Hi, we need a new driving chassis for the Mars analogue contest: a four-wheeled rover that the team drives by radio, out of sight, over gravel, sand and loose stones. We build one a year. The arm and instruments come from another group and hang on the nose. They weigh 13 kg, run on a 25.9 V pack, and need a fused supply from the rover and a place on the CAN chain. With them aboard, the class limit is 50 kg.

It should reach 1 m/s, turn on the spot, climb 25 degrees with the tool on, hold itself there when stopped, and drive for an hour on a charge. The belly must clear a 100 mm stone even when the rover bounces, and the front camera's picture must stay usable at full speed. A hard landing puts 600 N up through one wheel. We also need range sensing and a red lamp at both front corners. A lost link must stop the rover, and so must a button at the back, which people hit with up to 200 N. Without the tool it has to fit in 1300 x 1100 x 600 mm (length, width, height) for the van. Expect fine dust, hot sun and some drizzle. The crew must be able to swap a failed drive in the field with hand tools.

Aim for 7,000 euros in materials and bought parts, with no money for moulds or press tools. We have the university workshop and the usual job shops in town: casting, machining, composites, sheet and tube work, printing, plastics moulding, welding, heat treatment, coating and circuit boards. Next year's team will want to change things, so don't make it a sealed unit.

**Design reasoning**

**What the class limit and the nose load ask**

1. *Weight.* The limit leaves 50 − 13 = 37 kg for the chassis. My piece-by-piece estimate is 42.3 kg, so I size for 55.3 kg, or 542 N. I take the tool's centre at the front beam, 162 mm ahead of the front axle, where it adds on average 127.5 × 942 / 780 / 2 = 77 N to each front wheel, which then carries about 181 N.

2. *Stance.* Bought 330 x 82 pneumatic tyres stand on a track of 900 and a wheelbase of 780. The tray's bearers hang 170 mm above the ground at rest.

**Turning on the spot**

3. *Skid steering.* Steered wheels would scrub less, but need four more actuators and pivots on a chassis that is already heavy. With a friction of 0.75, a front wheel needs 181 × 0.75 × 780 / 900 = 118 N, or 19 N m at 165 mm. With track and wheelbase exchanged it would need 25 to 26 N m, which leaves nothing of the drivers' 25.

4. *A gear motor in each hub.* Chains from motors in the body would have to follow the suspension. Each motor gives 0.4 N m × 50 × 0.75 = 15 N m continuously; the driver allows 25 N m and the gearbox bears 30. A 25 degree slope with a rolling resistance of 0.1 asks (229 + 49) × 0.165 / 4 = 11.5 N m. At 3500 rpm the wheel turns at 70 rpm, or 1.2 m/s. A spring-applied brake of 0.5 N m holds 25 N m at the wheel; the slope asks 9.5.

5. *Hub.* The gearbox's keyed 12 mm shaft carries torque only. A hollow 42CrMo4 spindle runs in two 6004 bearings 30 mm apart. A 600 N landing puts 600 × 38 / 30 = 760 N on the outer one.

**Keeping the picture steady**

6. *Equal, parallel wishbones.* A rocker frame shares load well, but passes each knock to the camera undamped. A single swing arm would tilt the wheel by its full 22 degrees of swing. Two 172 mm arms, 50 mm above and below the axle, keep it plumb through 65 mm of travel; a toe link stops it from swivelling.

7. *Welded eyes.* Threaded rod ends would let camber be set, but an M8 thread at the lower ball, with a root of 6.5 mm, would see about 600 × 25 / 27 = 560 MPa in a landing. Spherical bearings therefore sit in welded S355 eyes. The lower eye's 14 x 12.7 neck sees 600 × 25 / 415 = 36 MPa. Camber is fixed by boring after welding.

8. *Shocks and towers.* The motion ratio is about 0.57, so a landing puts 600 / 0.57 = 1050 N through the shock. The 3.2 mm spring wire gives 8.3 N/mm, or 2.7 N/mm at the wheel. Each axle's shocks hang between two sheet bulkheads that run right across, so their inward pushes meet in the plates and not in the rails.

**A frame that next year's team can change**

9. *Bolted ladder.* A welded tube frame needs fewer bolts, but must be cut to be altered. Two 83 x 38 channels with cross members on cleats need little but a saw and a drill, which serves the cost aim. The tool bolts to a milled clamp that grips the front beam from behind.

10. *Pack above the belly.* The pack lies on two 19 mm square tubes, 23 mm over the tray. If the rover grounds on one tube, it sees 542 × 376 / 4 / 600 = 85 MPa.

**Dust, sun and stopping**

11. *Sealed drive ends.* An aluminium cap shuts in only the brake and encoder. An O-ring seals it on the motor's case, and the rest of the motor cools in open air.

12. *Card cover.* A moulded shell would outlast it, but needs a mould. Foil-faced 2.5 mm card is cut flat, reflects sun and costs little, so the price aim decides. The roof is open at the tail; a clear polycarbonate gutter shields the boards below.

13. *Stop chain.* The button or a missing heartbeat drops a relay that alone feeds the contactor, gate drivers and brakes. Downhill, the motors return about (229 − 49) × 1.2 × 0.75 = 160 W. A 4.7 ohm resistor can burn 31.3² / 4.7 = 208 W on a finned sink outside the tail.

14. *Cables.* Each motor has one 8 mm cable, clipped to the rail, with a loop for the wheel's travel and a plug on the cap. The main power leads run through windows in the rear tower.

**Making one rover without moulds or press tools**

- Rails, members, stubs, posts, brackets: sawn 6061 stock, drilled in jigs; the front beam goes on the mill for its slots.
- Tray, towers, deck, tail panel, guards: laser-cut 5052, bent where needed.
- Wishbones: S355 tube, bar and plate, TIG welded, then bored and painted.
- Uprights, caps, clamp: milled 6061. The uprights' two bores are cut in one set-up.
- Spindles: turned, milled, broached, hardened on the seal land and ground.
- Rims: 3.04 mm sheet spun over a mandrel, in bolted halves so that the tyre goes on by hand.
- Driver cases, sensor holders, lamp cones, camera saddle: printed PETG.
- Bought: tyres, gear motors, brakes, encoders, bearings, dampers, pack, switchgear, computer, radio, camera, sensors and fasteners. The springs are coiled to order.

**Assembly and service**

1. Join tray, rails, pack cradle, rear member and pivot brackets.
2. Hang the lower arms and toe links; fit tray electrics and tail panel.
3. Bolt on the towers and hang the shocks.
4. Build each drive on the bench, hang it on its lower ball and toe link, then fit the upper arm and plug.
5. Add front beam, clamp, posts, bars, camera and sensors; then deck and harness.
6. Fit the wheels, lower the cover and tie its cord.

To swap a drive, take off the wheel, pull the plug, draw the three ball pins and swing the upper arm up out of the way.

**Check against the brief**

The model does not yet have the changes called for below: it still shows the 42.3 kg chassis, the low lower eyes, the bare card edges, the shorter bump stops and the softer front springs.

- One a year, open to change: met; the frame is bolted, and no piece needs a mould or press tool.
- 50 kg with 13 kg of tool: missed. At 42.3 kg, only 7.7 kg is left for the tool. So 42.3 − 37 = 5.3 kg, and a reserve for the error of my estimate, must come off the chassis before release, from wheels, uprights and frame first, and the strength of each thinned piece be worked out again.
- Tool supply and CAN: met, with a fused way and the chain's free end.
- Tool on the nose: strength not shown. The twist in clamp and front beam has to be worked out from the tool's true centre and reach, which the other group must give.
- Radio, out of sight: to be tested for reach; radio, two aerials and camera are drawn.
- 1 m/s: met, 1.2 m/s.
- Turn on the spot: met only in bursts. 19 N m is above the continuous 15, and a thermistor watches the winding. How long it bears this must be worked out.
- Climb 25 degrees: met in torque, 11.5 of 15 N m; grip to be tested. Hold: met in torque too, 25 N m against 9.5.
- One hour: to be tested. The pack holds 25.9 × 18 = 466 Wh.
- Belly: missed at full bump. The tray's bearers keep 116 mm, but the pivot brackets outside the rails come down to 147 − 53 = 94 mm. The lower eyes beside the wheels stand at 102 mm, which leaves 2 mm for flattened tyres. A bounce takes more than that, so these eyes and the uprights' forks around them must sit higher. Before release, longer bump stops must end the travel at 35 mm even when squeezed: 147 − 35 = 112 mm under the brackets leaves 12 mm for a dipping nose and flattened tyres, to be measured. That leaves the front wheels only 35 − 29 = 6 mm beyond the tool's sag, so they need stiffer springs. How far a landing squeezes the stops, and what wire the front springs need, have to be worked out together.
- Steady picture: to be tested once the stops and front springs are changed. At the front wheels, the full tool now sinks the frame by 77 / 2.7 = 29 mm of its 53 mm bump travel.
- 600 N landing: to be tested. With both wheels of an axle hit at once, I estimate that the tower's top edge buckles at 1.7 times the load.
- Sensors and lamps: met, with a sonar and a red lamp on each front post.
- Stop button: met, it drops the relay directly. Lost link: to be tested, since the controller's software must withhold the heartbeat.
- 200 N on the button: to be tested. The panel's bend sees 200 × 85 / 208 = 82 MPa if its full width carries, but the nearest foot bolts take more than their share.
- Size: met, 1157 x 994 x 509 at the worst points of wheel travel, with the frame level.
- Dust, sun and drizzle: to be tested. Card softens if it stays wet, so its cut edges must be sealed.
- Field swap: to be tested, for time and for room beside the front posts.
- 7,000 euros: not costed; all pieces and bought parts must be priced before release. Stock sections, flat sheet, spun rims and the card cover serve it.

Other weak spots: a kerb hit fore and aft loads the upper arms' tubes and bends the brackets' 3.2 mm cheeks sideways, so it needs a test. The rims need a proof test at 3.5 bar. The springs have little fatigue margin if they often reach full bump, so the rear ones' wire needs working out again too.

design.py (build123d, millimetres) builds the pieces and their assembly, and ends with product, the parts list, where each made piece names the folder of its shop programs. Its other words: bodies: what moves as one, the first standing still; joins: how the copies of a body hold; joints: a tree, each at 0 in the pose drawn; stops: copies that meet at the end of a range; loops: pins that close a linkage; couples: gears, screws, belts and cables; rolls: how it runs on the floor; springs: their two ends; cables: drawn only; order: each copy with the way it comes from, and how far; show: about six seconds of the product at work; along: threaded on before the wire is fixed; carries: the load of its use; yearly: how many are made in a year; spec: the ratings, loads, sizes and flows of such a product; drives: what moves each axis; tools: tool points with their payload. Part 1 of 5:

FILE: design.py
"""Four-wheeled Mars analogue rover: double wishbones, a gear motor in each hub, skid steering."""

import math
from collections import defaultdict

from build123d import *

# x runs across to the rover's left, the nose points to -y.

# ---- Stance
TRACK, WHEELBASE = 900, 780
TYRE_D, TYRE_W = 330, 82
HUB_X, AXLE_Y, AXLE_Z = TRACK / 2, WHEELBASE / 2, TYRE_D / 2

# ---- Stock, in inch sizes, and holes
WALL, THIN_WALL = 3.175, 1.6
PLATE_T, TOWER_T, PANEL_T, TRAY_T = 3.04, 2.66, 1.9, 1.21
CLEAR = {3: 3.4, 4: 4.5, 5: 5.5, 6: 6.6, 8: 8.4}
PITCH = {3: 0.5, 4: 0.7, 5: 0.8, 6: 1, 8: 1.25}
RIVET_D, RIVET_HOLE = 4.8, 4.9

# ---- Ladder frame
RAIL_X, RAIL_Z, RAIL_H, RAIL_W = 216, 183, 82.55, 38.1  # back and underside of the channel, and its section
RAIL_FRONT, RAIL_REAR = -563, 480
RAIL_TOP, RAIL_INSIDE, FLANGE_HOLE_X = RAIL_Z + RAIL_H, RAIL_X - WALL, RAIL_X - RAIL_W / 2
BEAM_Y, BEAM_Z, BEAM_H, BEAM_W = -552, 223, 53.975, 31.75
BEAM_TOP = BEAM_Z + BEAM_H / 2
BOLT_RISE, BEAM_BOLT_X = 14, 199  # frame bolts stand in pairs, above and below the beam's middle
BEAM_SLOT_X, BEAM_SLOT_L = -63, 58
BEAM_HOLES = [(3, 13, 3), (52, 5, 5)]  # x, height over the middle, diameter
CLEAT_LEG, CLEAT_L, CLEAT_BACK = 38.1, 44, 31.5  # its rail bolts lie this far behind a member's face
STUB_W, STUB_D, STUB_L, STUB_BOLT = 44.45, 50.8, 126, 16.5
STUB_Z = BEAM_Z - STUB_L / 2
REAR_STUB_Y = 205
POST_W, POST_L = 19.05, 271
POST_X, POST_Y, POST_TOP = RAIL_X + STUB_W + POST_W / 2, BEAM_Y + CLEAT_BACK, STUB_Z + POST_L
BAR_X, BAR_Z, BAR_FRONT, BAR_L = POST_X - POST_W, POST_TOP - POST_W / 2, -602, 297
BAR_BOLT_Y, BAR_SCREW_Y, BAR_HOLE_D, RAIL_SCREW_AT = -325, -577, 4, (190, -541)
TAPPING_HOLE = 2.3
WEB_FRONT, WEB_KNEE, WEB_DROP = -540, -400, 43
BLOCK_H, BLOCK_T, BLOCK_SCREW_Z, BLOCK_SCREW_PITCH, BLOCK_WINDOW_D = 66.675, 15.875, 398, 30, 24
MEMBER_WINDOWS, MEMBER_WINDOW_D, MEMBER_WINDOW_PITCH = 8, 34, 44  # in the rear member's web
SLEEVE_D, SLEEVE_HOLE = 9.525, 9.6  # crush sleeves go in through a tube's hidden wall and seat on the other
CLAMP_X, CLAMP_W, CLAMP_T, CLAMP_REACH, CLAMP_PLAY = -50, 68, 10, 32, 0.2
CLAMP_BOLTS, CLAMP_THUMB, CLAMP_TOE, CLAMP_TOE_X = (-27, 10), (18, 10), (14, 6), 19
CLAMP_MIDDLE, CLAMP_TRAVEL = BEAM_SLOT_X - sum(CLAMP_BOLTS) / 2, BEAM_SLOT_L - CLEAR[6] - (CLAMP_BOLTS[1] - CLAMP_BOLTS[0])
SEAT_X, SEAT_L, SEAT_W, SEAT_T = 35, 146, 25, 6
TRAY_FRONT, TRAY_REAR, TRAY_HALF, TRAY_RIVET_X = -500, 478, 198, 188
TRAY_RIVET_Y = (-485, -360, 90, 300, 430)
BEARER_Y, BEARER_W, BEARER_H, BEARER_RIVET_X = (-240, 180), 28, 12, (-135, -65, 65, 135)
TRAY_VENT_Y, TRAY_VENT_PITCH, TRAY_VENT_L, TRAY_VENT_W = -455, 20, 50, 8
CLIP_Y, CLIP_D, CLIP_W, CLIP_T, CLIP_LINER, CLIP_REACH, CLIP_END = 468, 8, 12, 0.8, 1.5, 12.5, 18.5  # P-clips of the motor cables

# ---- Suspension: s runs along an arm from its outer eye, d along the rover away from its middle, n square to both
ARM_L, ARM_HANG, LEG_D, EYE_RISE = 172, 15, 55, 50
DROOP, BUMP = 4, 18
EYE_X = HUB_X - 39
COS, SIN = math.cos(math.radians(ARM_HANG)), math.sin(math.radians(ARM_HANG))
PIVOT_X, PIVOT_Z = EYE_X - ARM_L * COS, AXLE_Z + ARM_L * SIN
PIN_D = 8
BRACKET_W, BRACKET_DEPTH, BRACKET_L = 34.925, 41.275, 124
BRACKET_WINDOW_D, LEAD_IN, DOWEL_D, DOWEL_L, DOWEL_RISE = 22, 0.4, 3, 10, 31  # two spring pins locate each bracket on the rail
LUG_W, LUG_L, BUSH_D, BUSH_L, BUSH_FLANGE_D, BUSH_FLANGE_T = 15.875, 26, 10, 10, 15, 1
TUBE_D, TUBE_VENT, UPPER_TUBE_WALL = 12.7, 3, 1.2
LEG_W, LEG_S = 15.875, 22
END_S, LUG_S = 25, ARM_L - LUG_W / 2
YOKE_W, YOKE_OUT, YOKE_TUBE_D = 15.875, 44, 34
EYE_T, EYE_D, EYE_NECK, EYE_BEARING_D, EYE_PRESS = 12.7, 25, 14, 19, 0.02  # for a spherical plain bearing ISO 12240-1 K 8
EYE_SHOULDER_T, EYE_SHOULDER_D, EYE_LEAD_IN = 1.35, 17, 0.3  # the bearing lies between this shoulder and a snap ring
SNAP_T, SNAP_W, SNAP_SLOT, SNAP_GROOVE = 1, 1.1, 1.1, 19.6  # flat-wire ring SB 19, which has no lugs to meet the ball
APEX_W, APEX_T, APEX_L, APEX_TUBE_D = 31.75, 12.7, 45, 8.5
APEX_NOSE_W, APEX_TAPER_S = 23, 41  # under the guard
APEX_WINDOW, APEX_WINDOW_R = [(6, 30), (6, 66), (-11.5, 66), (-8, 30)], 3.5  # in d and s
UPPER_EYE_NECK = 9  # lower than the apex, so that its weld stays under the guard's seat
LOWER_TUBE = ((END_S + YOKE_W, YOKE_TUBE_D), (LUG_S, LEG_D))
UPPER_TUBE = ((END_S + APEX_L, APEX_TUBE_D), (LUG_S, LEG_D))
ROD_END_D, ROD_END_TH, ROD_END_PITCH, ROD_END_TL = 8, 8, 1.25, 25  # bore, and the stud's thread
ROD_END_BALL, ROD_END_B, ROD_END_C, ROD_END_HEAD, ROD_END_H = 15.88, 12, 9, 24, 42
SHANK_TAP, SHANK_DRILL = 20, 24
TOE_D, TOE_L = 12.7, ARM_L - 2 * END_S
SPACER_D, BALL_SPACER_PLAY, BALL_SPACER_L, TOE_BUSH_D = 12.7, 0.05, 8.2, 10
BALL_SEAT_D, BALL_SEAT_T = 16, 2  # a hardened washer between each ball and the ear that it is clamped to
GUARD_BOLT_S, GUARD_BOLT_D = (45, 62), 11
GUARD_INSIDE = [(146, 18), (118, 18), (118, -14), (28, -14)]
FRONT_GUARD_RIM, FRONT_GUARD_HOLES = [(28, 44), (80, 101), (146, 100)], [(66, 73), (83, 73), (98, 72), (133, 50)]
REAR_GUARD_RIM, REAR_GUARD_HOLES = [(28, 18), (80, 42), (146, 58)], [(78, 30), (95, 35), (112, 39), (133, 42)]
GUARD_HOLE = 4
SHOCK_TOP, SHOCK_FOOT = (280, 368), (344, 161)  # x and z of the eyes
SHOCK_L = math.dist(SHOCK_TOP, SHOCK_FOOT)
SHOCK_EYE_D, SHOCK_EYE_W, SHOCK_NECK, SHOCK_CAP, SHOCK_D = 20, 15.5, 24, 33, 23
SHOCK_SLEEVE_D, SHOCK_SLEEVE_L = 12, LEG_W  # each eye turns on a steel sleeve, which its bolt clamps
SHOCK_SEAT, SHOCK_SEAT_D, SHOCK_HEAD, SHOCK_NOSE, SHOCK_NOSE_D = 128, 30, 18, 158, 20
SHOCK_ROD_D, SHOCK_BORE, SHOCK_COLLAR_D = 8, 15, 16
RETAINER_T, RETAINER_RECESS, RETAINER_PLAY = 5, 1.5, 0.2
SPRING_D, SPRING_WIRE, SPRING_COILS, SPRING_FREE = 29, 3.2, 7.5, 83
SPRING_L = SHOCK_L - SHOCK_HEAD - SHOCK_SEAT
FOOT_S = (EYE_X - SHOCK_FOOT[0]) * COS + (SHOCK_FOOT[1] - AXLE_Z + EYE_RISE) * SIN
FOOT_N = (SHOCK_FOOT[1] - AXLE_Z + EYE_RISE) * COS - (EYE_X - SHOCK_FOOT[0]) * SIN
CHEEK, CHEEK_BOLT_S = [(52, -8), (122, -8), (122, 6), (88, 43), (62, 46)], (64, 108)

# ---- Shock towers: x, and height above the floor
TOWER_FOOT_X, TOWER_FOOT, TOWER_BEND, TOWER_FOOT_HOLES = 212, 66, 4, (22, 50)
TOWER_EDGE = [(TOWER_FOOT_X, 276), (266, 332), (298, 354), (291, 393), (130, 345)]
TOWER_GAP, TOWER_AHEAD = 60, 42  # between the plates, and from the shock to the front plate's inner face
SHOCK_SPACER_L = (TOWER_AHEAD - SHOCK_SLEEVE_L / 2, TOWER_GAP - TOWER_AHEAD - SHOCK_SLEEVE_L / 2)
TOWER_STAY, TOWER_BLOCK_BOLT = (212, 320), (BAR_X, 358)
TOWER_PIN_HOLES = [(195, 350), (172, 340), (202, 292)]
TOWER_WINDOW, TOWER_WINDOW_PITCH, TOWER_WINDOW_Z = (115, 48), 130, 308  # the post between the two windows braces the top edge
TOWER_NOTCHES = ((250, 15), (350, 42))  # the foot is cut back so wide, from so far out

# ---- Wheel and drive: z runs outward along the axle from the tyre's middle
BEAD_R, BEAD_W, RIM_R, RIM_LEAN = 76.2, 62, 88, 2  # 6 inch bead seat
RIM_T, RIM_SPLIT, RIM_BEND, RIM_BOLT_R = PLATE_T, 18, PLATE_T, 65
RIM_WINDOW_D, RIM_WINDOW_R = 24, 44
STUDS, STUD_H, STUD_ROWS, STUD_HALF, CROWN_R = 46, 5, (-23, -11.7, 0, 11.7, 23), (9, 8.6), 75
SIDEWALL_R, SIDEWALL_RIB_R, SIDEWALL_RIB_D = 122, 108, 3
TYRE_WALL, INNER_TUBE_WALL, VALVE_D, VALVE_R, VALVE_L = 4, 1.2, 8, 60, 32  # bent valve
WHEEL_BOLT_R, PILOT_D, FLANGE_D, FLANGE_T = 40, 40, 96, 7  # four M8 on a circle of 80
FLANGE_Z, SCALLOP_D, SCALLOP_R = RIM_SPLIT - RIM_T, 54, 50
BEARING_BORE, BEARING_D, BEARING_W, BEARING_RING, BEARING_SPAN = 20, 42, 12, 27, 30  # 6004
BEARING_Z = -2  # outer face of the outer bearing
BEARING_END = BEARING_Z - BEARING_SPAN - BEARING_W
SEAL_BORE, SEAL_D, SEAL_W, NOSE_Z = 25, 35, 7, 6
CIRCLIP_T, CIRCLIP_SLOT, CIRCLIP_GROOVE = 1.75, 1.85, 44.5  # DIN 472
SPINDLE_END, SPINDLE_TIP, SPINDLE_RELIEF_D, SPINDLE_RELIEF_Z, PILOT_BORE = -50, 22, 16, -19, 33
SPINDLE_PITCH, SPINDLE_NUT_D, SPINDLE_NUT_FACE, SPINDLE_NUT_H, SPINDLE_UNDERCUT = 1, 32, 26, 6, (18.5, 2)  # KM4, M20 x 1
INNER_SPACER_D, OUTER_SPACER_D, OUTER_SPACER_BORE = 25, 41.8, 37.5
SHAFT_D, SHAFT_TIP, KEY_B, KEY_L, KEY_Z, KEY_SINK, KEY_RISE = 12, -22, 4, 20, -35, 2.5, 1.8  # DIN 6885
UPRIGHT_BACK, UPRIGHT_T, UPRIGHT_W, UPRIGHT_BOSS_D = -53, 25, 62, 50
FORK_SLOT, FORK_NEAR, FORK_FAR, FORK_ROOT, FORK_TIP, FORK_TAP, FORK_BORE = ROD_END_B + 2 * BALL_SEAT_T, 5.5, 13.5, 35, 61, 15, 11
TOE_WINDOW, TOE_LUG_H, TOE_LUG_HOLE, TOE_LUG_HOLE_D, CUTTER_R = 35, 44, (37, 12), 11, 5
GEAR_FLANGE, GEAR_FLANGE_T, GEAR_BOLT_R, GEAR_PILOT, GEAR_TAP, GEAR_DRILL = 60, 7, 35, 2, 11, 15
GEAR_D, GEAR_RING_D, GEAR_RING_Z, GEAR_RATIO = 52, 60, -107, 50
MOTOR_Z, MOTOR_D, MOTOR_L, ROTOR_D, ROTOR_SHAFT_D, ROTOR_FLAT, ROTOR_TAIL, BOND_GAP = -121, 58, 40, 34, 6, 2.5, 16, 0.02
BRAKE_Z, BRAKE_D, BRAKE_L, BRAKE_PCD, BRAKE_DISC, BRAKE_PLATE, BRAKE_HUB = MOTOR_Z - MOTOR_L, 46, 25, 40, 4, 2.5, 10.5
BRAKE_END, CAP_WEB_T, CAP_WEB_BORE = BRAKE_Z - BRAKE_L, 3, 28  # the cap's web lies on the brake's back
ENCODER_Z, ENCODER_POST, ENCODER_RISE, CHIP_H, BOARD_T = BRAKE_END - CAP_WEB_T, 11.5, 9.5, 1, 1.6
MAGNET_D, MAGNET_T, MAGNET_GAP, MAGNET_SINK = 6, 2.5, 1.5, 1.5
MAGNET_Z = ENCODER_Z - ENCODER_RISE + CHIP_H + MAGNET_GAP  # its face toward the chip
CARRIER_D, CARRIER_BORE, CARRIER_GRIP = 9.525, 4.6, 7  # the magnet's aluminium carrier
CAP_MOUTH, CAP_STEP, CAP_END, CAP_D, CAP_TAIL_D = -147, -164, -203, 65, 52
CAP_BORE, CAP_SEAT, CAP_TAIL_BORE, CAP_LEAD_IN, CAP_CORNER = MOTOR_D + 0.2, BRAKE_Z - 0.5, 47.5, 0.8, 6.5
CAP_TOWER, CAP_TOWER_Z, CAP_TOWER_R = (30, 47), -157, 4  # width and height of the lead box
CAP_ROOM, CAP_ROOM_Z = (20, 42), -160  # and of the room in it
O_RING_Z, O_RING_CORD, O_RING_GROOVE, O_RING_GLAND = -152, 2, 2.8, 1.6  # in the cap's bore, on the motor's plain case
LID_T, LID_LUG_R, LID_LUG_D, LID_LUG_ANGLES, LID_STOP_D, CAP_TAP = PLATE_T, 29.3, 6.2, (45, -45, 135, -135), 6, 8
GASKET_T, GASKET_W, GASKET_SQUEEZE = 1.5, (CAP_TAIL_D - CAP_TAIL_BORE) / 2, 0.3
LID_Z = CAP_END - GASKET_T + GASKET_SQUEEZE  # the lid seats on six stops, so that the screws can't bow it
SOCKET_Z, SOCKET_D, SOCKET_THREAD, SOCKET_FLATS, SOCKET_COLLAR, SOCKET_NOSE, PLUG_D, PLUG_L = -177, 16, 8, 19, 3, 12, 19, 42  # M16 x 1.5

# ---- Cover, of foil-faced card
CARD_T, SEAM = 2.5, 2
NOSE_Y, NOSE_HALF, TAIL_Y, TAIL_HALF = -527, 130, 443, 210
SKIRT_Z, SKIRT_END = BEAM_TOP + SEAT_T, 20
BROW, KINK, TAIL = (-497, 383), (-252, 416), (TAIL_Y, 481)  # y and height of the sides' top edge
ROOF_END, FLAP_END, OPENING_HALF, BATTEN_W = 299, 410, 53, 50
LABEL_AT, LABEL_SIZE, LABEL_TURN, LABEL_T = (112, 180), (78, 232), -4, 0.5
TAPE_W, TAPE_L, TAPE_T, TAPE_START = 12, 240, 0.3, 35  # foil tape over the seams of the facing
CROSS_TAPE_AT, CROSS_TAPE_L = (87, 32), 160
CORD_D, CORD_HOLE, CORD_X, CORD_DROP, CORD_BEND = 6, 7, 106, 11, 4
TOWER_NOTCH_Z, TOWER_SLOT_PLAY, RIB_H = 277, (0.3, 1.5), 50  # the front tower locates the cover
TAPER = math.atan2(TAIL_HALF - NOSE_HALF, TAIL_Y - NOSE_Y)

# ---- Camera, sensors and lamps
CAMERA_Y, CAMERA_Z, CAMERA_D, CAMERA_BODY_D, CAMERA_L = -525, 466, 62, 56, 90
CAMERA_RINGS, CAMERA_FACE_D, CAMERA_LENS_D, EMITTERS, CAMERA_SCREW = (20, 34), 54, 26, 16, 65
SADDLE_Y, SADDLE_L, SADDLE_W, SADDLE_H, SADDLE_PITCH = -465, 36, 26, 9, 24
HOLDER_Z, STRAP_H, STRAP_T, HOLDER_ARM_Y, HOLDER_ARM_T = 361, 30, 4, 8, 8  # from the strap's bolt on the post's face
STRAP_WEB, STRAP_PLAY = 10, 0.2  # the strap goes round three sides of the post
HOLDER_ARM, HOLDER_BACK = [(10, -15), (48, -23), (72, -23), (84, 22), (60, 46), (10, 15)], 26
SONAR_AT, SONAR_TILT, SONAR_BOX = (82, -10, 37), 45, (52, 26, 26)  # it looks forward over the cone's rim
SONAR_EAR, SONAR_EAR_D, SONAR_EAR_T, SONAR_LID_T = (27.5, -14.5), 8, 3, 1.21
SONAR_BOARD, SONAR_CAN_D, SONAR_CAN_L, SONAR_PITCH, SONAR_HOLES = (45, 20), 16, 12, 26, (20.5, 8.25)  # HC-SR04
SONAR_CRYSTAL, SONAR_HEADER, SONAR_PLUG_L = (10, 4, 3.5), (10, 9, 2.5), 17  # at the board's two long edges
SONAR_SCREW_D, SONAR_SCREW_L, SONAR_PILOT = 1.7, 6, 1.4
STUB_AERIAL_Y, STUB_AERIAL_LEAN, STUB_AERIAL_D, STUB_AERIAL_L = -412, 35, 5, 35
AERIAL_FOOT, AERIAL_SCREW_PITCH = (30, 12, 3), 22
CONE_AT, CONE_TILT, CONE_D, CONE_FOOT_D, CONE_L, CONE_WALL, CONE_EAR = (60, -27, 5), 55, 60, 24, 40, 1.6, 6
LAMP_D, LAMP_HEAD, LAMP_BARREL, LAMP_PAD_T = 12, 15, 16, 10

# ---- Electrics
CASE_AT, CASE_IN, CASE_H, CASE_WALL, CASE_EAR, CASE_BOSS_H = (60, 314), (104, 84), 34, 1.6, (44, 48), 6
BOARD_SIZE, BOARD_HOLES, BOARD_HOLE_D = (100, 80), (45, 35), 3.2
CASE_SILL, PORT_H = CASE_WALL + CASE_BOSS_H + BOARD_T, 15
DRIVER_PLUGS = {"motor": (1, 0, 37), "supply": (-1, 20, 15), "bus in": (-1, -5, 15), "bus out": (-1, -23, 15)}  # end, place across, window
MINI_FIT_PITCH, MINI_FIT_PEG, MICRO_FIT_PEG, PEG_D = 4.2, 6.6, 4.68, 3  # Mini-Fit Jr and Micro-Fit 3.0; pegs from the board's edge
POWER_PLUGS = {"supply": -32, "drives": -15, "panel": 1, "bus": 16, "controller": 32}  # along the front edge; no two of them are of one kind
TWELVE_VOLT_PLUGS = {"radio": -2, "computer": 9, "fan": 20}  # along the left edge; these alone are alike
CONTROLLER_PLUGS = {"computer": -33, "right sonar": -22, "right lamp": -12, "power board": 0, "left lamp": 12, "left sonar": 22}
BATTERY_Y, BATTERY, BATTERY_PLUG, BATTERY_PLUG_Y = -95, (130, 250, 75), (34, 16, 30), 105
PACK_BEARER_Y, PACK_BEARER_HALF = 80, 200  # ahead of the pack's middle, and behind it
CRADLE_Z, CRADLE_W, CRADLE_H, CRADLE_RIVET_X, SHEET_BEND = RAIL_Z + WALL + POST_W, 164, 24, 72, 2
STRAP_Y, WEBBING_W, WEBBING_T, STRAP_SLOT = 52, 25, 1.5, (31, 4)
FUSE_AT, CONTACTOR_AT, BLOCK_AT, RESISTOR_AT = (-70, 70), (-95, 135), (70, 105), (0, 155)
FUSE, CONTACTOR, BUS_BLOCK, RESISTOR = (76, 38, 26), (62, 56, 58), (120, 50, 30), (30, 28, 15)
FOOT_T, FOOT_OUT = 3, 7  # mounting feet of the bought boxes
PILLAR_X, PILLAR_D, PILLAR_L, MOUNT_D, MOUNT_H = 140, 9.525, 125, 15, 15
DECK_HALF, DECK_FRONT, DECK_REAR, DECK_WAY, DECK_WAY_SIZE, DECK_FRAME = 150, 185, 425, (0, 318), (236, 24), 11
DECK_Z = RAIL_TOP + TOWER_T + PILLAR_L + MOUNT_H
COMPUTER_AT, COMPUTER, RADIO_AT, RADIO = (-68, 240), (100, 90, 30), (72, 235), (90, 64, 24)
CONTROLLER_AT, CONTROLLER_RISE, POWER_AT, POWER_RISE = (-40, 380), 30, (75, 378), 10
SHIELD_Y, SHIELD, SHIELD_T, SHIELD_LIP, SHIELD_POST, SHIELD_RISE = 365, (330, 142), 1, 6, (132, 53), 45
TAIL_PANEL_Y, TAIL_PANEL_HALF, TAIL_PANEL_H, TAIL_PANEL_T, TAIL_FOOT, TAIL_BOLT_X = 441, 120, 148, 2.28, 27, (-110, -19, 52, 110)
STOP_AT, STOP_HOLE, FAN_AT, FAN_S, FAN_T, FAN_PITCH, FAN_BORE = (29, 85), 22.3, (-60, 50), 60, 25, 50, 57
SWITCH_AT, SWITCH_D, SWITCH_DEPTH, START_AT, CHARGE_AT, SMALL_HOLE = (82, 58), 44, 38, (29, 128), (82, 118), 16.2
AERIAL_AT, AERIAL_D, AERIAL_L = (110, 28), 6.35, 140
FINS, FIN_T, FIN_PITCH, FIN_H = 31, 0.5, 3, 58  # the dump resistor's heat sink hangs behind the tail panel, in the fan's exhaust
SINK_W, SINK_L, SINK_T, SINK_TOP, SINK_GAP, SINK_SCREW_X = (FINS - 1) * FIN_PITCH + FIN_T, 60.325, 10, 90, 10, 22
DUMP, DUMP_X, CUT_OUT_X, LEAD_RISE = (43, 58, 24), -10, 35, 11  # from the sink's middle; their leads leave at this height
CUT_OUT_D, CUT_OUT_H, CUT_OUT_PITCH, CUT_OUT_EAR, CUT_OUT_T = 17, 15, 24, 8, 0.7
GROMMET_HOLE, GROMMET_BORE, GROMMET_D, GROMMET_LIP, GROMMET_BARB = 12, 8, 16, 2, 0.8
HOOD, HOOD_Z, HOOD_T, HOOD_BEND, HOOD_FOOT, HOOD_SCREW = (95, 100, 74), 70, 0.76, 1, 12, (54, 35)  # outside: across, high, deep
HOOD_SLOTS, HOOD_SLOT, HOOD_SLOT_PITCH, HOOD_SHORT = 10, (54, 6), 8.5, 0.5  # top and bottom stop short of the panel

REAR_MEMBER_Y = AXLE_Y + LEG_D - CLEAT_BACK
TOWER_FACES = [(shock - TOWER_AHEAD, shock - TOWER_AHEAD + TOWER_GAP) for shock in (LEG_D - AXLE_Y, AXLE_Y - LEG_D)]
PILLAR_Y = (TOWER_FACES[1][0] - 36, TOWER_FACES[1][1] + 36)
TAIL_BOLT_Y = REAR_MEMBER_Y + 10

LOW = (Align.CENTER, Align.CENTER, Align.MIN)
HIGH = (Align.CENTER, Align.CENTER, Align.MAX)
X, Y, Z = Vector(1, 0, 0), Vector(0, 1, 0), Vector(0, 0, 1)
SIDES = (1, -1)


def shock_length(lift):
    """Between the eyes, with the lower wishbone lifted by that angle."""
    a = math.radians(lift)
    dx, dz = SHOCK_FOOT[0] - PIVOT_X, SHOCK_FOOT[1] - PIVOT_Z + EYE_RISE
    return math.dist(SHOCK_TOP, (PIVOT_X + dx * math.cos(a) - dz * math.sin(a), PIVOT_Z - EYE_RISE + dx * math.sin(a) + dz * math.cos(a)))


STROKE_IN, STROKE_OUT = SHOCK_L - shock_length(BUMP), shock_length(-DROOP) - SHOCK_L


def half_width(y):
    return NOSE_HALF + (y - NOSE_Y) * math.tan(TAPER)


def corners(x, y):
    return [(a * x, b * y) for a in SIDES for b in SIDES]


def ring_of(radius, count, start=0):
    return [(radius * math.cos(a), radius * math.sin(a)) for a in (math.radians(start + 360 * k / count) for k in range(count))]


def feet_of(size):
    return [(side * (size[0] / 2 + FOOT_OUT), 0) for side in SIDES]


def moved(points, by):
    return [(x + by[0], y + by[1]) for x, y in points]


def above(point, z):
    return Vector(point.X, point.Y, z)


def frame_at(origin, z=Z, x=None):
    return Plane(Vector(origin), x_dir=x, z_dir=z).location


def hole(at, along, d, depth, tap=0, ream=False, sink=0):
    """A drilled hole; tap is the depth of its thread, which is drawn at the major diameter d; sink chamfers both mouths."""
    return {"at": tuple(at), "along": tuple(along), "d": d, "depth": depth, "tap": tap, "ream": ream, "sink": sink}


def sleeved(at, along, d, width):
    """A bolt hole through a tube, opened in the near wall for its crush sleeve."""
    return [hole(at, along, d, width), hole(at, along, SLEEVE_HOLE, THIN_WALL)]


def drills(holes):
    """What the drills and taps take away."""
    tools = []
    for h in holes:
        plane = Plane(Vector(h["at"]), z_dir=h["along"])
        core = h["d"] - PITCH.get(h["d"], 1.5) if h["tap"] else h["d"]
        if h["tap"] < h["depth"]:
            tools.append(Solid.make_cylinder(core / 2, h["depth"], plane))
        if h["tap"]:
            tools.append(Solid.make_cylinder(h["d"] / 2, h["tap"], plane))
        if h["sink"]:
            for mouth in (plane, Plane(plane.origin + plane.z_dir * h["depth"], z_dir=-plane.z_dir)):
                tools.append(Solid.make_cone(h["d"] / 2 + h["sink"], h["d"] / 2, h["sink"], mouth))
    return tools


def rounded(points, radius=0.0):
    with BuildSketch(mode=Mode.PRIVATE) as outline:
        with BuildLine():
            Polyline(*points, close=True)
        make_face()
        if radius:
            fillet(outline.vertices(), radius)
    return outline.sketch


def turned(profile):
    """A body of revolution about z from its (radius, z) outline."""
    with BuildPart(mode=Mode.PRIVATE) as body:
        with BuildSketch(Plane.XZ):
            add(rounded(profile))
        revolve(axis=Axis.Z)
    return body.part


def channel(width, depth):
    """Back on y = 0, legs toward +y."""
    w = width / 2
    return rounded([(-w, 0), (w, 0), (w, depth), (w - WALL, depth), (w - WALL, WALL), (WALL - w, WALL), (WALL - w, depth), (-w, depth)])


def box_section(w, h, wall):
    with BuildSketch(mode=Mode.PRIVATE) as section:
        Rectangle(w, h)
        Rectangle(w - 2 * wall, h - 2 * wall, mode=Mode.SUBTRACT)
    return section.sketch


def sawn(section, start, end, holes):
    """A length of stock along z, with its holes."""
    with BuildPart(mode=Mode.PRIVATE) as bar:
        with BuildSketch(Plane.XY.offset(start)):
            add(section)
        extrude(amount=end - start)
        add(drills(holes), mode=Mode.SUBTRACT)
    return bar.part


def flat(outline, thickness, holes=()):
    """A cut sheet that lies about z = 0; holes are (x, y, diameter)."""
    with BuildPart(mode=Mode.PRIVATE) as sheet:
        with BuildSketch():
            add(outline)
            for x, y, d in holes:
                with Locations((x, y)):
                    Circle(d / 2, mode=Mode.SUBTRACT)
        extrude(amount=thickness / 2, both=True)
    return sheet.part


def flange(half, height, thickness, radius):
    """A leg bent up from a sheet that lies on z = 0: its outer face is y = 0, and the sheet goes on toward +y."""
    out = radius + thickness
    with BuildPart(mode=Mode.PRIVATE) as leg:
        with BuildSketch(Plane.YZ):
            with Locations((out, out)):
                Circle(out)
                Circle(radius, mode=Mode.SUBTRACT)
            Rectangle(out, out, align=Align.MIN, mode=Mode.INTERSECT)
            with Locations((0, out)):
                Rectangle(thickness, height - out, align=Align.MIN)
        extrude(amount=half, both=True)
    return leg.part


def sleeve(d, bore, length):
    with BuildPart(mode=Mode.PRIVATE) as tube:
        Cylinder(d / 2, length, align=LOW)
        Cylinder(bore / 2, length, align=LOW, mode=Mode.SUBTRACT)
        chamfer(tube.edges().filter_by(GeomType.CIRCLE).filter_by(lambda e: e.radius > bore / 2 + 0.1), 0.3)
    return tube.part


# ======== Frame

BRACKET_Y = [end * AXLE_Y + d * LEG_D for end in SIDES for d in SIDES]
PACK_BEARER_ROWS = [BATTERY_Y + way * PACK_BEARER_Y for way in SIDES]


def rail_holes(side):
    """The rail lies along z; its legs point to +y, and the top one lies at x = side * RAIL_H / 2."""
    def web(y, height, d):
        return hole((side * (height - RAIL_Z - RAIL_H / 2), 0, y), Y, d, WALL)

    def leg(y, up, d, x=FLANGE_HOLE_X):
        return hole((side * up * RAIL_H / 2, RAIL_X - x, y), -X * side * up, d, WALL)

    feet = [face + way * (TOWER_T + f) for faces in TOWER_FACES for face, way in zip(faces, (-1, 1)) for f in TOWER_FOOT_HOLES]
    return ([web(y, BEAM_Z + up * BOLT_RISE, CLEAR[6]) for y in [POST_Y, REAR_STUB_Y + STUB_BOLT] + BRACKET_Y for up in SIDES]
            + [web(y, BEAM_Z + up * DOWEL_RISE, DOWEL_D) for y in BRACKET_Y for up in SIDES]
            + [leg(end * (CLIP_Y - CLIP_REACH), 1, CLEAR[5]) for end in SIDES]
            + [leg(y, 1, CLEAR[6]) for y in feet] + [leg(y, -1, RIVET_HOLE, TRAY_RIVET_X) for y in TRAY_RIVET_Y + BEARER_Y]
            + [leg(y, -1, CLEAR[5], TRAY_RIVET_X) for y in PACK_BEARER_ROWS]
            + [leg(RAIL_SCREW_AT[1], 1, TAPPING_HOLE, RAIL_SCREW_AT[0])] * (side < 0))


def make_left_rail():
    return sawn(channel(RAIL_H, RAIL_W), RAIL_FRONT, RAIL_REAR, rail_holes(-1))


def make_right_rail():
    return sawn(channel(RAIL_H, RAIL_W), RAIL_FRONT, RAIL_REAR, rail_holes(1))


# Cross members lie along z, which is the rover's x; their own x points down.
MEMBER_BOLT_HOLES = [hole((a, 0, b), Y, CLEAR[6], WALL) for a, b in corners(BOLT_RISE, BEAM_BOLT_X)]
FRONT_BEAM_HOLES = MEMBER_BOLT_HOLES + [hole((-up, 0, x), Y, d, WALL) for x, up, d in BEAM_HOLES]
REAR_MEMBER_HOLES = (MEMBER_BOLT_HOLES + [hole((-BEAM_H / 2, TAIL_BOLT_Y - REAR_MEMBER_Y, x), X, CLEAR[5], WALL) for x in TAIL_BOLT_X]
                     + [hole((0, 0, (k - (MEMBER_WINDOWS - 1) / 2) * MEMBER_WINDOW_PITCH), Y, MEMBER_WINDOW_D, WALL) for k in range(MEMBER_WINDOWS)])


def make_front_beam():
    with BuildPart() as beam:
        add(sawn(channel(BEAM_H, BEAM_W), -RAIL_INSIDE, RAIL_INSIDE, FRONT_BEAM_HOLES))
        with BuildSketch(Plane.XZ):
            with Locations(*[(up * BOLT_RISE, BEAM_SLOT_X) for up in SIDES]):
                SlotOverall(BEAM_SLOT_L, CLEAR[6], rotation=90)
        extrude(amount=-WALL, mode=Mode.SUBTRACT)
    return beam.part


def make_rear_member():
    return sawn(channel(BEAM_H, BEAM_W), -RAIL_INSIDE, RAIL_INSIDE, REAR_MEMBER_HOLES)


CLEAT_HOLES = [h for up in SIDES for h in (hole((RAIL_INSIDE - BEAM_BOLT_X, 0, up * BOLT_RISE), Y, CLEAR[6], WALL),
                                           hole((0, CLEAT_BACK - WALL, up * BOLT_RISE), X, CLEAR[6], WALL))]


def make_cleat():
    angle = rounded([(0, 0), (CLEAT_LEG, 0), (CLEAT_LEG, WALL), (WALL, WALL), (WALL, CLEAT_LEG), (0, CLEAT_LEG)])
    return sawn(angle, -CLEAT_L / 2, CLEAT_L / 2, CLEAT_HOLES)


STUB_HOLES = [h for up in SIDES for h in sleeved((-STUB_W / 2, STUB_BOLT - STUB_D / 2, STUB_L / 2 + up * BOLT_RISE), X, CLEAR[6], STUB_W)]


def make_stub():
    return sawn(box_section(STUB_W, STUB_D, THIN_WALL), 0, STUB_L, STUB_HOLES)


REAR_STUB_HOLES = STUB_HOLES + [hole((0, -STUB_D / 2, STUB_L / 2), Y, TAPPING_HOLE, THIN_WALL)]


def make_rear_stub():
    return sawn(box_section(STUB_W, STUB_D, THIN_WALL), 0, STUB_L, REAR_STUB_HOLES)


POST_HOLES = ([h for up in SIDES for h in sleeved((-POST_W / 2, 0, BEAM_Z - STUB_Z + up * BOLT_RISE), X, CLEAR[6], POST_W)]
              + sleeved((-POST_W / 2, 0, BAR_Z - STUB_Z), X, CLEAR[5], POST_W) + sleeved((0, -POST_W / 2, HOLDER_Z - STUB_Z), Y, CLEAR[5], POST_W))


def make_post():
    return sawn(box_section(POST_W, POST_W, THIN_WALL), 0, POST_L, POST_HOLES)


def bar_bolt_holes(side):
    """A top bar lies along z, with its top toward -y; the sleeves go in under the web."""
    return [h for y in (POST_Y, BAR_BOLT_Y) for h in sleeved((-side * POST_W / 2, 0, y - BAR_FRONT), X * side, CLEAR[5], POST_W)]


AERIAL_SCREW_Y = [STUB_AERIAL_Y + way * AERIAL_SCREW_PITCH / 2 for way in SIDES]
SADDLE_SCREW_Y = [SADDLE_Y + way * SADDLE_PITCH / 2 for way in SIDES]
TOP_BAR_HOLES = (bar_bolt_holes(-1) + [hole((-POST_W / 2, 0, y - BAR_FRONT), X, TAPPING_HOLE, THIN_WALL) for y in AERIAL_SCREW_Y]
                 + [hole((0, -POST_W / 2, y - BAR_FRONT), Y, d, THIN_WALL) for y, d in ((BAR_SCREW_Y, TAPPING_HOLE), (BAR_BOLT_Y, BAR_HOLE_D))])
CAMERA_BAR_HOLES = bar_bolt_holes(1) + [h for y in SADDLE_SCREW_Y for h in sleeved((0, -POST_W / 2, y - BAR_FRONT), Y, CLEAR[5], POST_W)]


def make_top_bar():
    return sawn(box_section(POST_W, POST_W, THIN_WALL), 0, BAR_L, TOP_BAR_HOLES)


def make_camera_bar():
    return sawn(box_section(POST_W, POST_W, THIN_WALL), 0, BAR_L, CAMERA_BAR_HOLES)


BLOCK_Y = sum(TOWER_FACES[0]) / 2
BLOCK_Z = POST_TOP - POST_W - BLOCK_H / 2


def make_bar_web():
    """Drawn in the rover's y and z."""
    rear, low = BAR_FRONT + BAR_L, POST_TOP - WEB_DROP
    outline = rounded([(WEB_FRONT, POST_TOP), (WEB_FRONT, POST_TOP - POST_W), (WEB_KNEE, low), (rear, low), (rear, POST_TOP)], 2)
    holes = [(POST_Y, BAR_Z), (BAR_BOLT_Y, BAR_Z)] + [(BLOCK_Y + way * BLOCK_SCREW_PITCH / 2, BLOCK_SCREW_Z) for way in SIDES]
    return flat(outline, PLATE_T, [(*at, CLEAR[5]) for at in holes])


BLOCK_X = BAR_X - (POST_W - BLOCK_T) / 2  # flush with the top bar's inner face
TOWER_BLOCK_HOLES = ([hole((TOWER_BLOCK_BOLT[1] - BLOCK_Z, TOWER_BLOCK_BOLT[0] - BLOCK_X, -TOWER_GAP / 2), Z, CLEAR[6], TOWER_GAP)]
                     + [hole((BLOCK_SCREW_Z - BLOCK_Z, -BLOCK_T / 2, way * BLOCK_SCREW_PITCH / 2), Y, 5, BLOCK_T, tap=BLOCK_T) for way in SIDES]
                     + [hole((0, -BLOCK_T / 2, way * BLOCK_SCREW_PITCH / 2), Y, BLOCK_WINDOW_D, BLOCK_T) for way in SIDES])


def make_tower_block():
    return sawn(Rectangle(BLOCK_H, BLOCK_T), -TOWER_GAP / 2, TOWER_GAP / 2, TOWER_BLOCK_HOLES)


def make_tower_plate():
    """One bulkhead carries the shocks of both sides; y is the height over the rails, and the foot points to +z."""
    edge = [(TOWER_FOOT_X, TOWER_BEND + TOWER_T)] + [(x, z - RAIL_TOP) for x, z in TOWER_EDGE]
    holes = [(SHOCK_TOP, CLEAR[8]), (TOWER_STAY, CLEAR[6]), (TOWER_BLOCK_BOLT, CLEAR[6])] + [(at, 3.2) for at in TOWER_PIN_HOLES]
    with BuildPart() as plate:
        with BuildSketch() as face:
            add(rounded(edge + [(-x, y) for x, y in edge[::-1]]))
            fillet(face.vertices().filter_by(lambda v: abs(v.X) > SHOCK_TOP[0]), 12)
            for (x, z), d in holes:
                with Locations((x, z - RAIL_TOP), (-x, z - RAIL_TOP)):
                    Circle(d / 2, mode=Mode.SUBTRACT)
            with Locations((0, TOWER_WINDOW_Z - RAIL_TOP)):
                with GridLocations(TOWER_WINDOW_PITCH, 0, 2, 1):
                    SlotOverall(*TOWER_WINDOW, mode=Mode.SUBTRACT)
        extrude(amount=TOWER_T)
        add(flange(TOWER_FOOT_X, TOWER_T + TOWER_FOOT, TOWER_T, TOWER_BEND))
        with BuildSketch(Plane.XZ):
            for width, lip in TOWER_NOTCHES:
                with Locations((0, TOWER_T + lip + TOWER_FOOT)):
                    RectangleRounded(width, 2 * TOWER_FOOT, 8)
        extrude(amount=-TOWER_T, mode=Mode.SUBTRACT)
        add(drills([hole((side * FLANGE_HOLE_X, 0, TOWER_T + f), Y, CLEAR[6], TOWER_T) for side in SIDES for f in TOWER_FOOT_HOLES]
                   + [hole((side * PILLAR_X, 0, TOWER_FACES[1][0] - PILLAR_Y[0]), Y, CLEAR[4], TOWER_T) for side in SIDES]), mode=Mode.SUBTRACT)
    return plate.part


# The lower two fix the clamp; a tool is bolted on by these and, through the upper slot, by the free pair.
CLAMP_HOLES = [hole((x, up * BOLT_RISE, 0), -Z, 6, CLAMP_T, tap=CLAMP_T) for x in CLAMP_BOLTS for up in SIDES]


def clamp_fingers():
    """Middle and size of the finger over the beam and of the two under it."""
    inside = BEAM_H / 2 + CLAMP_PLAY
    return [((0, inside + CLAMP_THUMB[1] / 2), CLAMP_THUMB)] + [((side * CLAMP_TOE_X, -inside - CLAMP_TOE[1] / 2), CLAMP_TOE) for side in SIDES]


def clamp_back():
    inside = BEAM_H / 2 + CLAMP_PLAY
    top, bottom = inside + CLAMP_THUMB[1], -inside - CLAMP_TOE[1]
    return rounded([(-CLAMP_W / 2, bottom), (CLAMP_W / 2, bottom), (CLAMP_W / 2, top), (-CLAMP_W / 2, top)])


def make_tool_clamp():
    """Grips the front beam from behind, and is set along its slot."""
    with BuildPart() as clamp:
        with BuildSketch():
            add(clamp_back())
        extrude(amount=-CLAMP_T)
        with BuildSketch():
            for at, size in clamp_fingers():
                with Locations(at):
                    Rectangle(*size)
        extrude(amount=CLAMP_REACH)
        add(drills(CLAMP_HOLES), mode=Mode.SUBTRACT)
    return clamp.part


def make_cover_seat():
    return flat(RectangleRounded(SEAT_L, SEAT_W, 2), SEAT_T)


CASE_PLACES = corners(*CASE_AT)
TRAY_BOXES = [(FUSE_AT, FUSE), (CONTACTOR_AT, CONTACTOR), (BLOCK_AT, BUS_BLOCK), (RESISTOR_AT, RESISTOR)]
TRAY_RIVETS, BEARER_END_RIVETS, PACK_BEARER_BOLTS = [[(side * TRAY_RIVET_X, y) for side in SIDES for y in rows] for rows in (TRAY_RIVET_Y, BEARER_Y, PACK_BEARER_ROWS)]
BEARER_RIVETS = [(x, y) for x in BEARER_RIVET_X for y in BEARER_Y]


def make_floor_tray():
    with BuildSketch() as sheet:
        add(rounded([(-TRAY_HALF, TRAY_FRONT), (TRAY_HALF, TRAY_FRONT), (TRAY_HALF, TRAY_REAR), (-TRAY_HALF, TRAY_REAR)], 3))
        with Locations((0, TRAY_VENT_Y)):
            with GridLocations(TRAY_VENT_PITCH, 0, 11, 1):
                SlotOverall(TRAY_VENT_L, TRAY_VENT_W, rotation=90, mode=Mode.SUBTRACT)
    screws = [p for at in CASE_PLACES for p in moved(corners(*CASE_EAR[::-1]), at)] + [p for at, size in TRAY_BOXES for p in moved(feet_of(size), at)]
    return flat(sheet.sketch, TRAY_T, [(*p, RIVET_HOLE) for p in TRAY_RIVETS + BEARER_END_RIVETS + BEARER_RIVETS]
                + [(*p, CLEAR[4]) for p in screws] + [(*p, CLEAR[5]) for p in PACK_BEARER_BOLTS])


def long_edges(width):
    """Where the two legs of a bent channel stand."""
    return [Rot(Z=turn) * Pos(0, -width / 2) for turn in (0, 180)]


BEARER_LEGS, CRADLE_ENDS = long_edges(BEARER_W), long_edges(BATTERY[1] + 2 * (SHEET_BEND + TRAY_T))


def make_tray_bearer():
    """Stiffens the tray from rail to rail, and takes the knocks from below."""
    with BuildPart() as bearer:
        with BuildSketch():
            Rectangle(2 * TRAY_HALF, BEARER_W - 2 * (SHEET_BEND + TRAY_T))
            with Locations(*[(x, 0) for x in (-TRAY_RIVET_X, *BEARER_RIVET_X, TRAY_RIVET_X)]):
                Circle(RIVET_HOLE / 2, mode=Mode.SUBTRACT)
        extrude(amount=TRAY_T)
        with Locations(*BEARER_LEGS):
            add(flange(TRAY_HALF, BEARER_H, TRAY_T, SHEET_BEND))
    return bearer.part


PACK_BEARER_HOLES = [h for side in SIDES for h in (*sleeved((0, POST_W / 2, side * TRAY_RIVET_X), -Y, CLEAR[5], POST_W),
                                                   hole((0, POST_W / 2, side * CRADLE_RIVET_X), -Y, RIVET_HOLE, THIN_WALL))]
CRADLE_RIVETS = corners(CRADLE_RIVET_X, PACK_BEARER_Y)


def make_pack_bearer():
    """Bolted across the rails under the pack. When the rover grounds, the tray comes up against it, and not against the cells."""
    return sawn(box_section(POST_W, POST_W, THIN_WALL), -PACK_BEARER_HALF, PACK_BEARER_HALF, PACK_BEARER_HOLES)


def make_battery_cradle():
    """Lies on both pack bearers, well above the tray; its closed floor is the pack's second skin."""
    with BuildPart() as cradle:
        with BuildSketch():
            Rectangle(CRADLE_W, BATTERY[1])
            with Locations(*CRADLE_RIVETS):
                Circle(RIVET_HOLE / 2, mode=Mode.SUBTRACT)
            with Locations(*corners((BATTERY[0] + STRAP_SLOT[1]) / 2, STRAP_Y)):
                SlotOverall(*STRAP_SLOT, rotation=90, mode=Mode.SUBTRACT)
        extrude(amount=TRAY_T)
        with Locations(*CRADLE_ENDS):
            add(flange(CRADLE_W / 2, CRADLE_H, TRAY_T, SHEET_BEND))
    return cradle.part


DECK_BOXES = [(COMPUTER_AT, COMPUTER), (RADIO_AT, RADIO)]
PILLARS = [(side * PILLAR_X, y) for side in SIDES for y in PILLAR_Y]
SHIELD_POSTS, SHIELD_LIPS = moved(corners(*SHIELD_POST), (0, SHIELD_Y)), long_edges(SHIELD[1])

def make_deck():
    with BuildSketch() as sheet:
        add(rounded([(-DECK_HALF, DECK_FRONT), (DECK_HALF, DECK_FRONT), (DECK_HALF, DECK_REAR), (-DECK_HALF, DECK_REAR)], 6))
        with Locations(DECK_WAY):
            SlotOverall(*DECK_WAY_SIZE, mode=Mode.SUBTRACT)
        for at, size in DECK_BOXES + [(CONTROLLER_AT, BOARD_SIZE), (POWER_AT, BOARD_SIZE)]:  # air reaches each from below
            with Locations(at):
                RectangleRounded(size[0] - 2 * DECK_FRAME, size[1] - 2 * DECK_FRAME, 8, mode=Mode.SUBTRACT)
    large = PILLARS + [p for at, size in DECK_BOXES for p in moved(feet_of(size), at)]
    small = SHIELD_POSTS + [p for at in (CONTROLLER_AT, POWER_AT) for p in moved(corners(*BOARD_HOLES), at)]
    return flat(sheet.sketch, PANEL_T, [(*p, CLEAR[4]) for p in large] + [(*p, CLEAR[3]) for p in small])


def make_board_shield():
    """A clear gutter under the roof's opening: what falls in runs off beside the deck, and the satellite aerial looks through it."""
    with BuildPart() as shield:
        with BuildSketch():
            Rectangle(SHIELD[0], SHIELD[1] - 2 * (SHEET_BEND + SHIELD_T))
            with Locations(*corners(*SHIELD_POST)):
                Circle(CLEAR[3] / 2, mode=Mode.SUBTRACT)
        extrude(amount=SHIELD_T)
        with Locations(*SHIELD_LIPS):
            add(flange(SHIELD[0] / 2, SHIELD_LIP, SHIELD_T, SHEET_BEND))
    return shield.part


SINK_SCREWS = [(FAN_AT[0] + side * SINK_SCREW_X, SINK_TOP - SINK_T / 2) for side in SIDES]
HOOD_SCREWS = moved(corners(*HOOD_SCREW), (FAN_AT[0], HOOD_Z))
DUMP_GROMMET, CUT_OUT_GROMMET = [(FAN_AT[0] + x, SINK_TOP + LEAD_RISE) for x in (DUMP_X, CUT_OUT_X)]
CUT_OUT_SCREWS = [(0, way * CUT_OUT_PITCH / 2) for way in SIDES]
SINK_HOLES = ([hole((*p, 0), Z, 4, SINK_T - 2, tap=SINK_T - 3.5) for p in moved(feet_of(DUMP), (DUMP_X, 0))]
              + [hole((*p, 0), Z, 3, SINK_T - 2, tap=SINK_T - 3.5) for p in moved(CUT_OUT_SCREWS, (CUT_OUT_X, 0))]
              + [hole((side * SINK_SCREW_X, SINK_L / 2, SINK_T / 2), -Y, 4, 12, tap=10) for side in SIDES])


def make_heat_sink():
    """The dump resistor and its cut-out lie on z = 0, on thermal paste; the air runs along y."""
    with BuildPart() as sink:
        Box(SINK_W, SINK_L, SINK_T, align=LOW)
        with Locations((0, 0, SINK_T)):
            with GridLocations(FIN_PITCH, 0, FINS, 1):
                Box(FIN_T, SINK_L, FIN_H, align=LOW)
        add(drills(SINK_HOLES), mode=Mode.SUBTRACT)
    return sink.part


HOOD_OUT = HOOD_BEND + HOOD_T
HOOD_BACK = (HOOD[0] - 2 * HOOD_OUT, HOOD[1] - 2 * HOOD_OUT)  # between the bends


def hood_back():
    with BuildSketch(mode=Mode.PRIVATE) as back:
        Rectangle(*HOOD_BACK)
        with Locations((0, FAN_AT[1] - HOOD_Z)):
            with GridLocations(HOOD_SLOT_PITCH, 0, HOOD_SLOTS, 1):
                SlotOverall(*HOOD_SLOT, rotation=90, mode=Mode.SUBTRACT)
    return back.sketch


def make_sink_hood():
    """Leads the fan's air through the fins, and keeps hands and rain off them. Its back lies on z = 0, and y is up."""
    wide, high, deep = HOOD
    with BuildPart() as hood:
        with BuildSketch():
            add(hood_back())
        extrude(amount=HOOD_T)
        with Locations(*long_edges(high)):
            add(flange(HOOD_BACK[0] / 2, deep - HOOD_SHORT, HOOD_T, HOOD_BEND))
        with Locations(*[Rot(Z=90) * edge for edge in long_edges(wide)]):
            add(flange(HOOD_BACK[1] / 2, deep - HOOD_OUT, HOOD_T, HOOD_BEND))
        with Locations(*[frame_at((side * (wide / 2 - HOOD_T), 0, deep), X * side, -Y * side) for side in SIDES]):
            add(flange(HOOD_BACK[1] / 2, HOOD_FOOT + HOOD_T, HOOD_T, HOOD_BEND))
        add(drills([hole((*p, deep), -Z, CLEAR[4], HOOD_T) for p in corners(*HOOD_SCREW)]), mode=Mode.SUBTRACT)
    return hood.part


def make_tail_panel():
    """y is the height over the rear member; the foot points forward, to +z."""
    start = TOWER_BEND + TAIL_PANEL_T
    holes = ([(STOP_AT, STOP_HOLE), (SWITCH_AT, STOP_HOLE), (START_AT, SMALL_HOLE), (CHARGE_AT, SMALL_HOLE), (AERIAL_AT, 6.5), (FAN_AT, FAN_BORE),
              (DUMP_GROMMET, GROMMET_HOLE), (CUT_OUT_GROMMET, GROMMET_HOLE)]
             + [(p, CLEAR[4]) for p in moved(corners(FAN_PITCH / 2, FAN_PITCH / 2), FAN_AT) + SINK_SCREWS + HOOD_SCREWS])
    with BuildPart() as panel:
        with BuildSketch() as face:
            add(rounded([(-TAIL_PANEL_HALF, start), (TAIL_PANEL_HALF, start), (TAIL_PANEL_HALF, TAIL_PANEL_H), (-TAIL_PANEL_HALF, TAIL_PANEL_H)]))
            fillet(face.vertices().group_by(Axis.Y)[-1], 5)
            for at, d in holes:
                with Locations(at):
                    Circle(d / 2, mode=Mode.SUBTRACT)
        extrude(amount=TAIL_PANEL_T)
        add(flange(TAIL_PANEL_HALF, TAIL_FOOT, TAIL_PANEL_T, TOWER_BEND))
        add(drills([hole((x, 0, TAIL_PANEL_Y - TAIL_BOLT_Y), Y, CLEAR[5], TAIL_PANEL_T) for x in TAIL_BOLT_X]), mode=Mode.SUBTRACT)
    return panel.part


# Turned sleeves: outside, bore and length
STUB_SLEEVE = (SLEEVE_D, CLEAR[6], STUB_W - THIN_WALL)
POST_SLEEVE = (SLEEVE_D, CLEAR[6], POST_W - THIN_WALL)
CLAMP_SLEEVE = (SLEEVE_D, CLEAR[6], BEAM_W - WALL)
TOWER_STAY_SLEEVE = (SPACER_D, CLEAR[6], TOWER_GAP)
LONG_SHOCK_SPACER, SHORT_SHOCK_SPACER = [(SPACER_D, CLEAR[8], length) for length in SHOCK_SPACER_L]
BALL_SPACER = (FORK_BORE - BALL_SPACER_PLAY, 8.1, BALL_SPACER_L)
SINK_SPACER = (SLEEVE_D, CLEAR[4], SINK_GAP)
TOE_BUSH = (TOE_BUSH_D - 0.04, 8.1, (BRACKET_W - ROD_END_B) / 2)
INNER_BEARING_SPACER = (INNER_SPACER_D, BEARING_BORE + 0.1, BEARING_SPAN - BEARING_W)
OUTER_BEARING_SPACER = (OUTER_SPACER_D, OUTER_SPACER_BORE, BEARING_SPAN - BEARING_W)


def make_stub_sleeve():
    return sleeve(*STUB_SLEEVE)


def make_post_sleeve():
    return sleeve(*POST_SLEEVE)


def make_clamp_sleeve():
    return sleeve(*CLAMP_SLEEVE)


def make_tower_stay():
    return sleeve(*TOWER_STAY_SLEEVE)


def make_long_shock_spacer():
    return sleeve(*LONG_SHOCK_SPACER)


def make_short_shock_spacer():
    return sleeve(*SHORT_SHOCK_SPACER)


def make_ball_spacer():
    return sleeve(*BALL_SPACER)


def make_sink_spacer():  # stainless, which passes little heat to the panel
    return sleeve(*SINK_SPACER)


def make_toe_bush():
    return sleeve(*TOE_BUSH)


def make_inner_bearing_spacer():
    return sleeve(*INNER_BEARING_SPACER)


def make_outer_bearing_spacer():
    return sleeve(*OUTER_BEARING_SPACER)


def tapped_rod(d, length, holes):
    with BuildPart(mode=Mode.PRIVATE) as rod:
        Cylinder(d / 2, length, align=LOW)
        chamfer(rod.edges().filter_by(GeomType.CIRCLE), 0.3)
        add(drills(holes), mode=Mode.SUBTRACT)
    return rod.part


PILLAR_HOLES = [hole((0, 0, 0), Z, 4, 15, tap=12), hole((0, 0, PILLAR_L), -Z, 4, 15, tap=12)]


def make_deck_pillar():
    return tapped_rod(PILLAR_D, PILLAR_L, PILLAR_HOLES)


# ======== Suspension

PIVOT_BRACKET_HOLES = ([hole((-BRACKET_W / 2, PIVOT_X - RAIL_X, level * EYE_RISE), X, PIN_D if level else TOE_BUSH_D, BRACKET_W, ream=True, sink=LEAD_IN)
                        for level in (-1, 0, 1)]
                       + [hole((0, 0, BEAM_Z - PIVOT_Z + up * rise), Y, d, WALL) for rise, d in ((BOLT_RISE, CLEAR[6]), (DOWEL_RISE, DOWEL_D)) for up in SIDES]
                       + [hole((-BRACKET_W / 2, (BRACKET_DEPTH + WALL) / 2, up * EYE_RISE / 2), X, BRACKET_WINDOW_D, BRACKET_W) for up in SIDES])


def make_pivot_bracket():
    return sawn(channel(BRACKET_W, BRACKET_DEPTH), -BRACKET_L / 2, BRACKET_L / 2, PIVOT_BRACKET_HOLES)


ARM_LUG_HOLES = [hole((0, 0, -LUG_L / 2), Z, BUSH_D, LUG_L, ream=True)]


def make_arm_lug():
    return sawn(Rectangle(LUG_W, LUG_W), -LUG_L / 2, LUG_L / 2, ARM_LUG_HOLES)


def tube_cut(ends):
    """Length and mitre of a leg that runs between two faces square to the arm."""
    (s0, d0), (s1, d1) = ends
    return math.dist(*ends), math.degrees(math.atan2(d1 - d0, s1 - s0))


def tube_vent(ends):
    return [hole((0, -TUBE_D / 2, tube_cut(ends)[0] - 25), Y, TUBE_VENT, TUBE_D)]


def arm_tube(ends, wall):
    length, mitre = tube_cut(ends)
    with BuildPart(mode=Mode.PRIVATE) as tube:
        with Locations((0, 0, length / 2)):
            Cylinder(TUBE_D / 2, length + TUBE_D)
            Cylinder(TUBE_D / 2 - wall, length + TUBE_D, mode=Mode.SUBTRACT)
        cut = Vector(-math.sin(math.radians(mitre)), 0, math.cos(math.radians(mitre)))
        split(bisect_by=Plane((0, 0, 0), z_dir=cut), keep=Keep.TOP)
        split(bisect_by=Plane((0, 0, length), z_dir=cut), keep=Keep.BOTTOM)
        add(drills(tube_vent(ends)), mode=Mode.SUBTRACT)
    return tube.part


def make_lower_tube():
    return arm_tube(LOWER_TUBE, THIN_WALL)


def make_upper_tube():
    return arm_tube(UPPER_TUBE, UPPER_TUBE_WALL)


SHOCK_LEG_HOLES = [hole((-LEG_W / 2, 0, s), X, CLEAR[5], LEG_W) for s in CHEEK_BOLT_S]


def make_shock_leg():
    return sawn(box_section(LEG_W, LEG_W, THIN_WALL), LEG_S, LUG_S, SHOCK_LEG_HOLES)


def make_lower_yoke():
    return sawn(box_section(YOKE_W, YOKE_W, THIN_WALL), LEG_W / 2 - LEG_D, YOKE_OUT, [])


EYE_BACK = -ROD_END_C / 2 - EYE_SHOULDER_T  # from the ball's middle
EYE_FACE = EYE_BACK + EYE_T


def eye_outline(neck):
    with BuildSketch(mode=Mode.PRIVATE) as outline:
        Circle(EYE_D / 2)
        Rectangle(END_S, neck, align=(Align.MIN, Align.CENTER))
        fillet(outline.vertices().filter_by(lambda v: 0 < v.X < EYE_D / 2), 5)
    return outline.sketch


def arm_eye(neck):
    """A wishbone's outer end, with the seat of its spherical bearing."""
    seat, shoulder, groove, half = (EYE_BEARING_D - EYE_PRESS) / 2, EYE_SHOULDER_D / 2, SNAP_GROOVE / 2, ROD_END_C / 2
    with BuildPart(mode=Mode.PRIVATE) as eye:
        with BuildSketch(Plane.XY.offset(EYE_BACK)):
            add(eye_outline(neck))
        extrude(amount=EYE_T)
        add(turned([(0, EYE_BACK), (shoulder, EYE_BACK), (shoulder, -half), (seat, -half), (seat, half), (groove, half), (groove, half + SNAP_SLOT),
                    (seat, half + SNAP_SLOT), (seat, EYE_FACE - EYE_LEAD_IN), (seat + EYE_LEAD_IN, EYE_FACE), (0, EYE_FACE)]), mode=Mode.SUBTRACT)
    return eye.part


def make_lower_eye():
    """Welded to the yoke, it carries the wheel's whole load, which no thread would bear in bending."""
    return arm_eye(EYE_NECK)


def make_upper_eye():
    """Welded to the apex, it takes driving, braking and kerb loads in bending, fore and aft."""
    return arm_eye(UPPER_EYE_NECK)
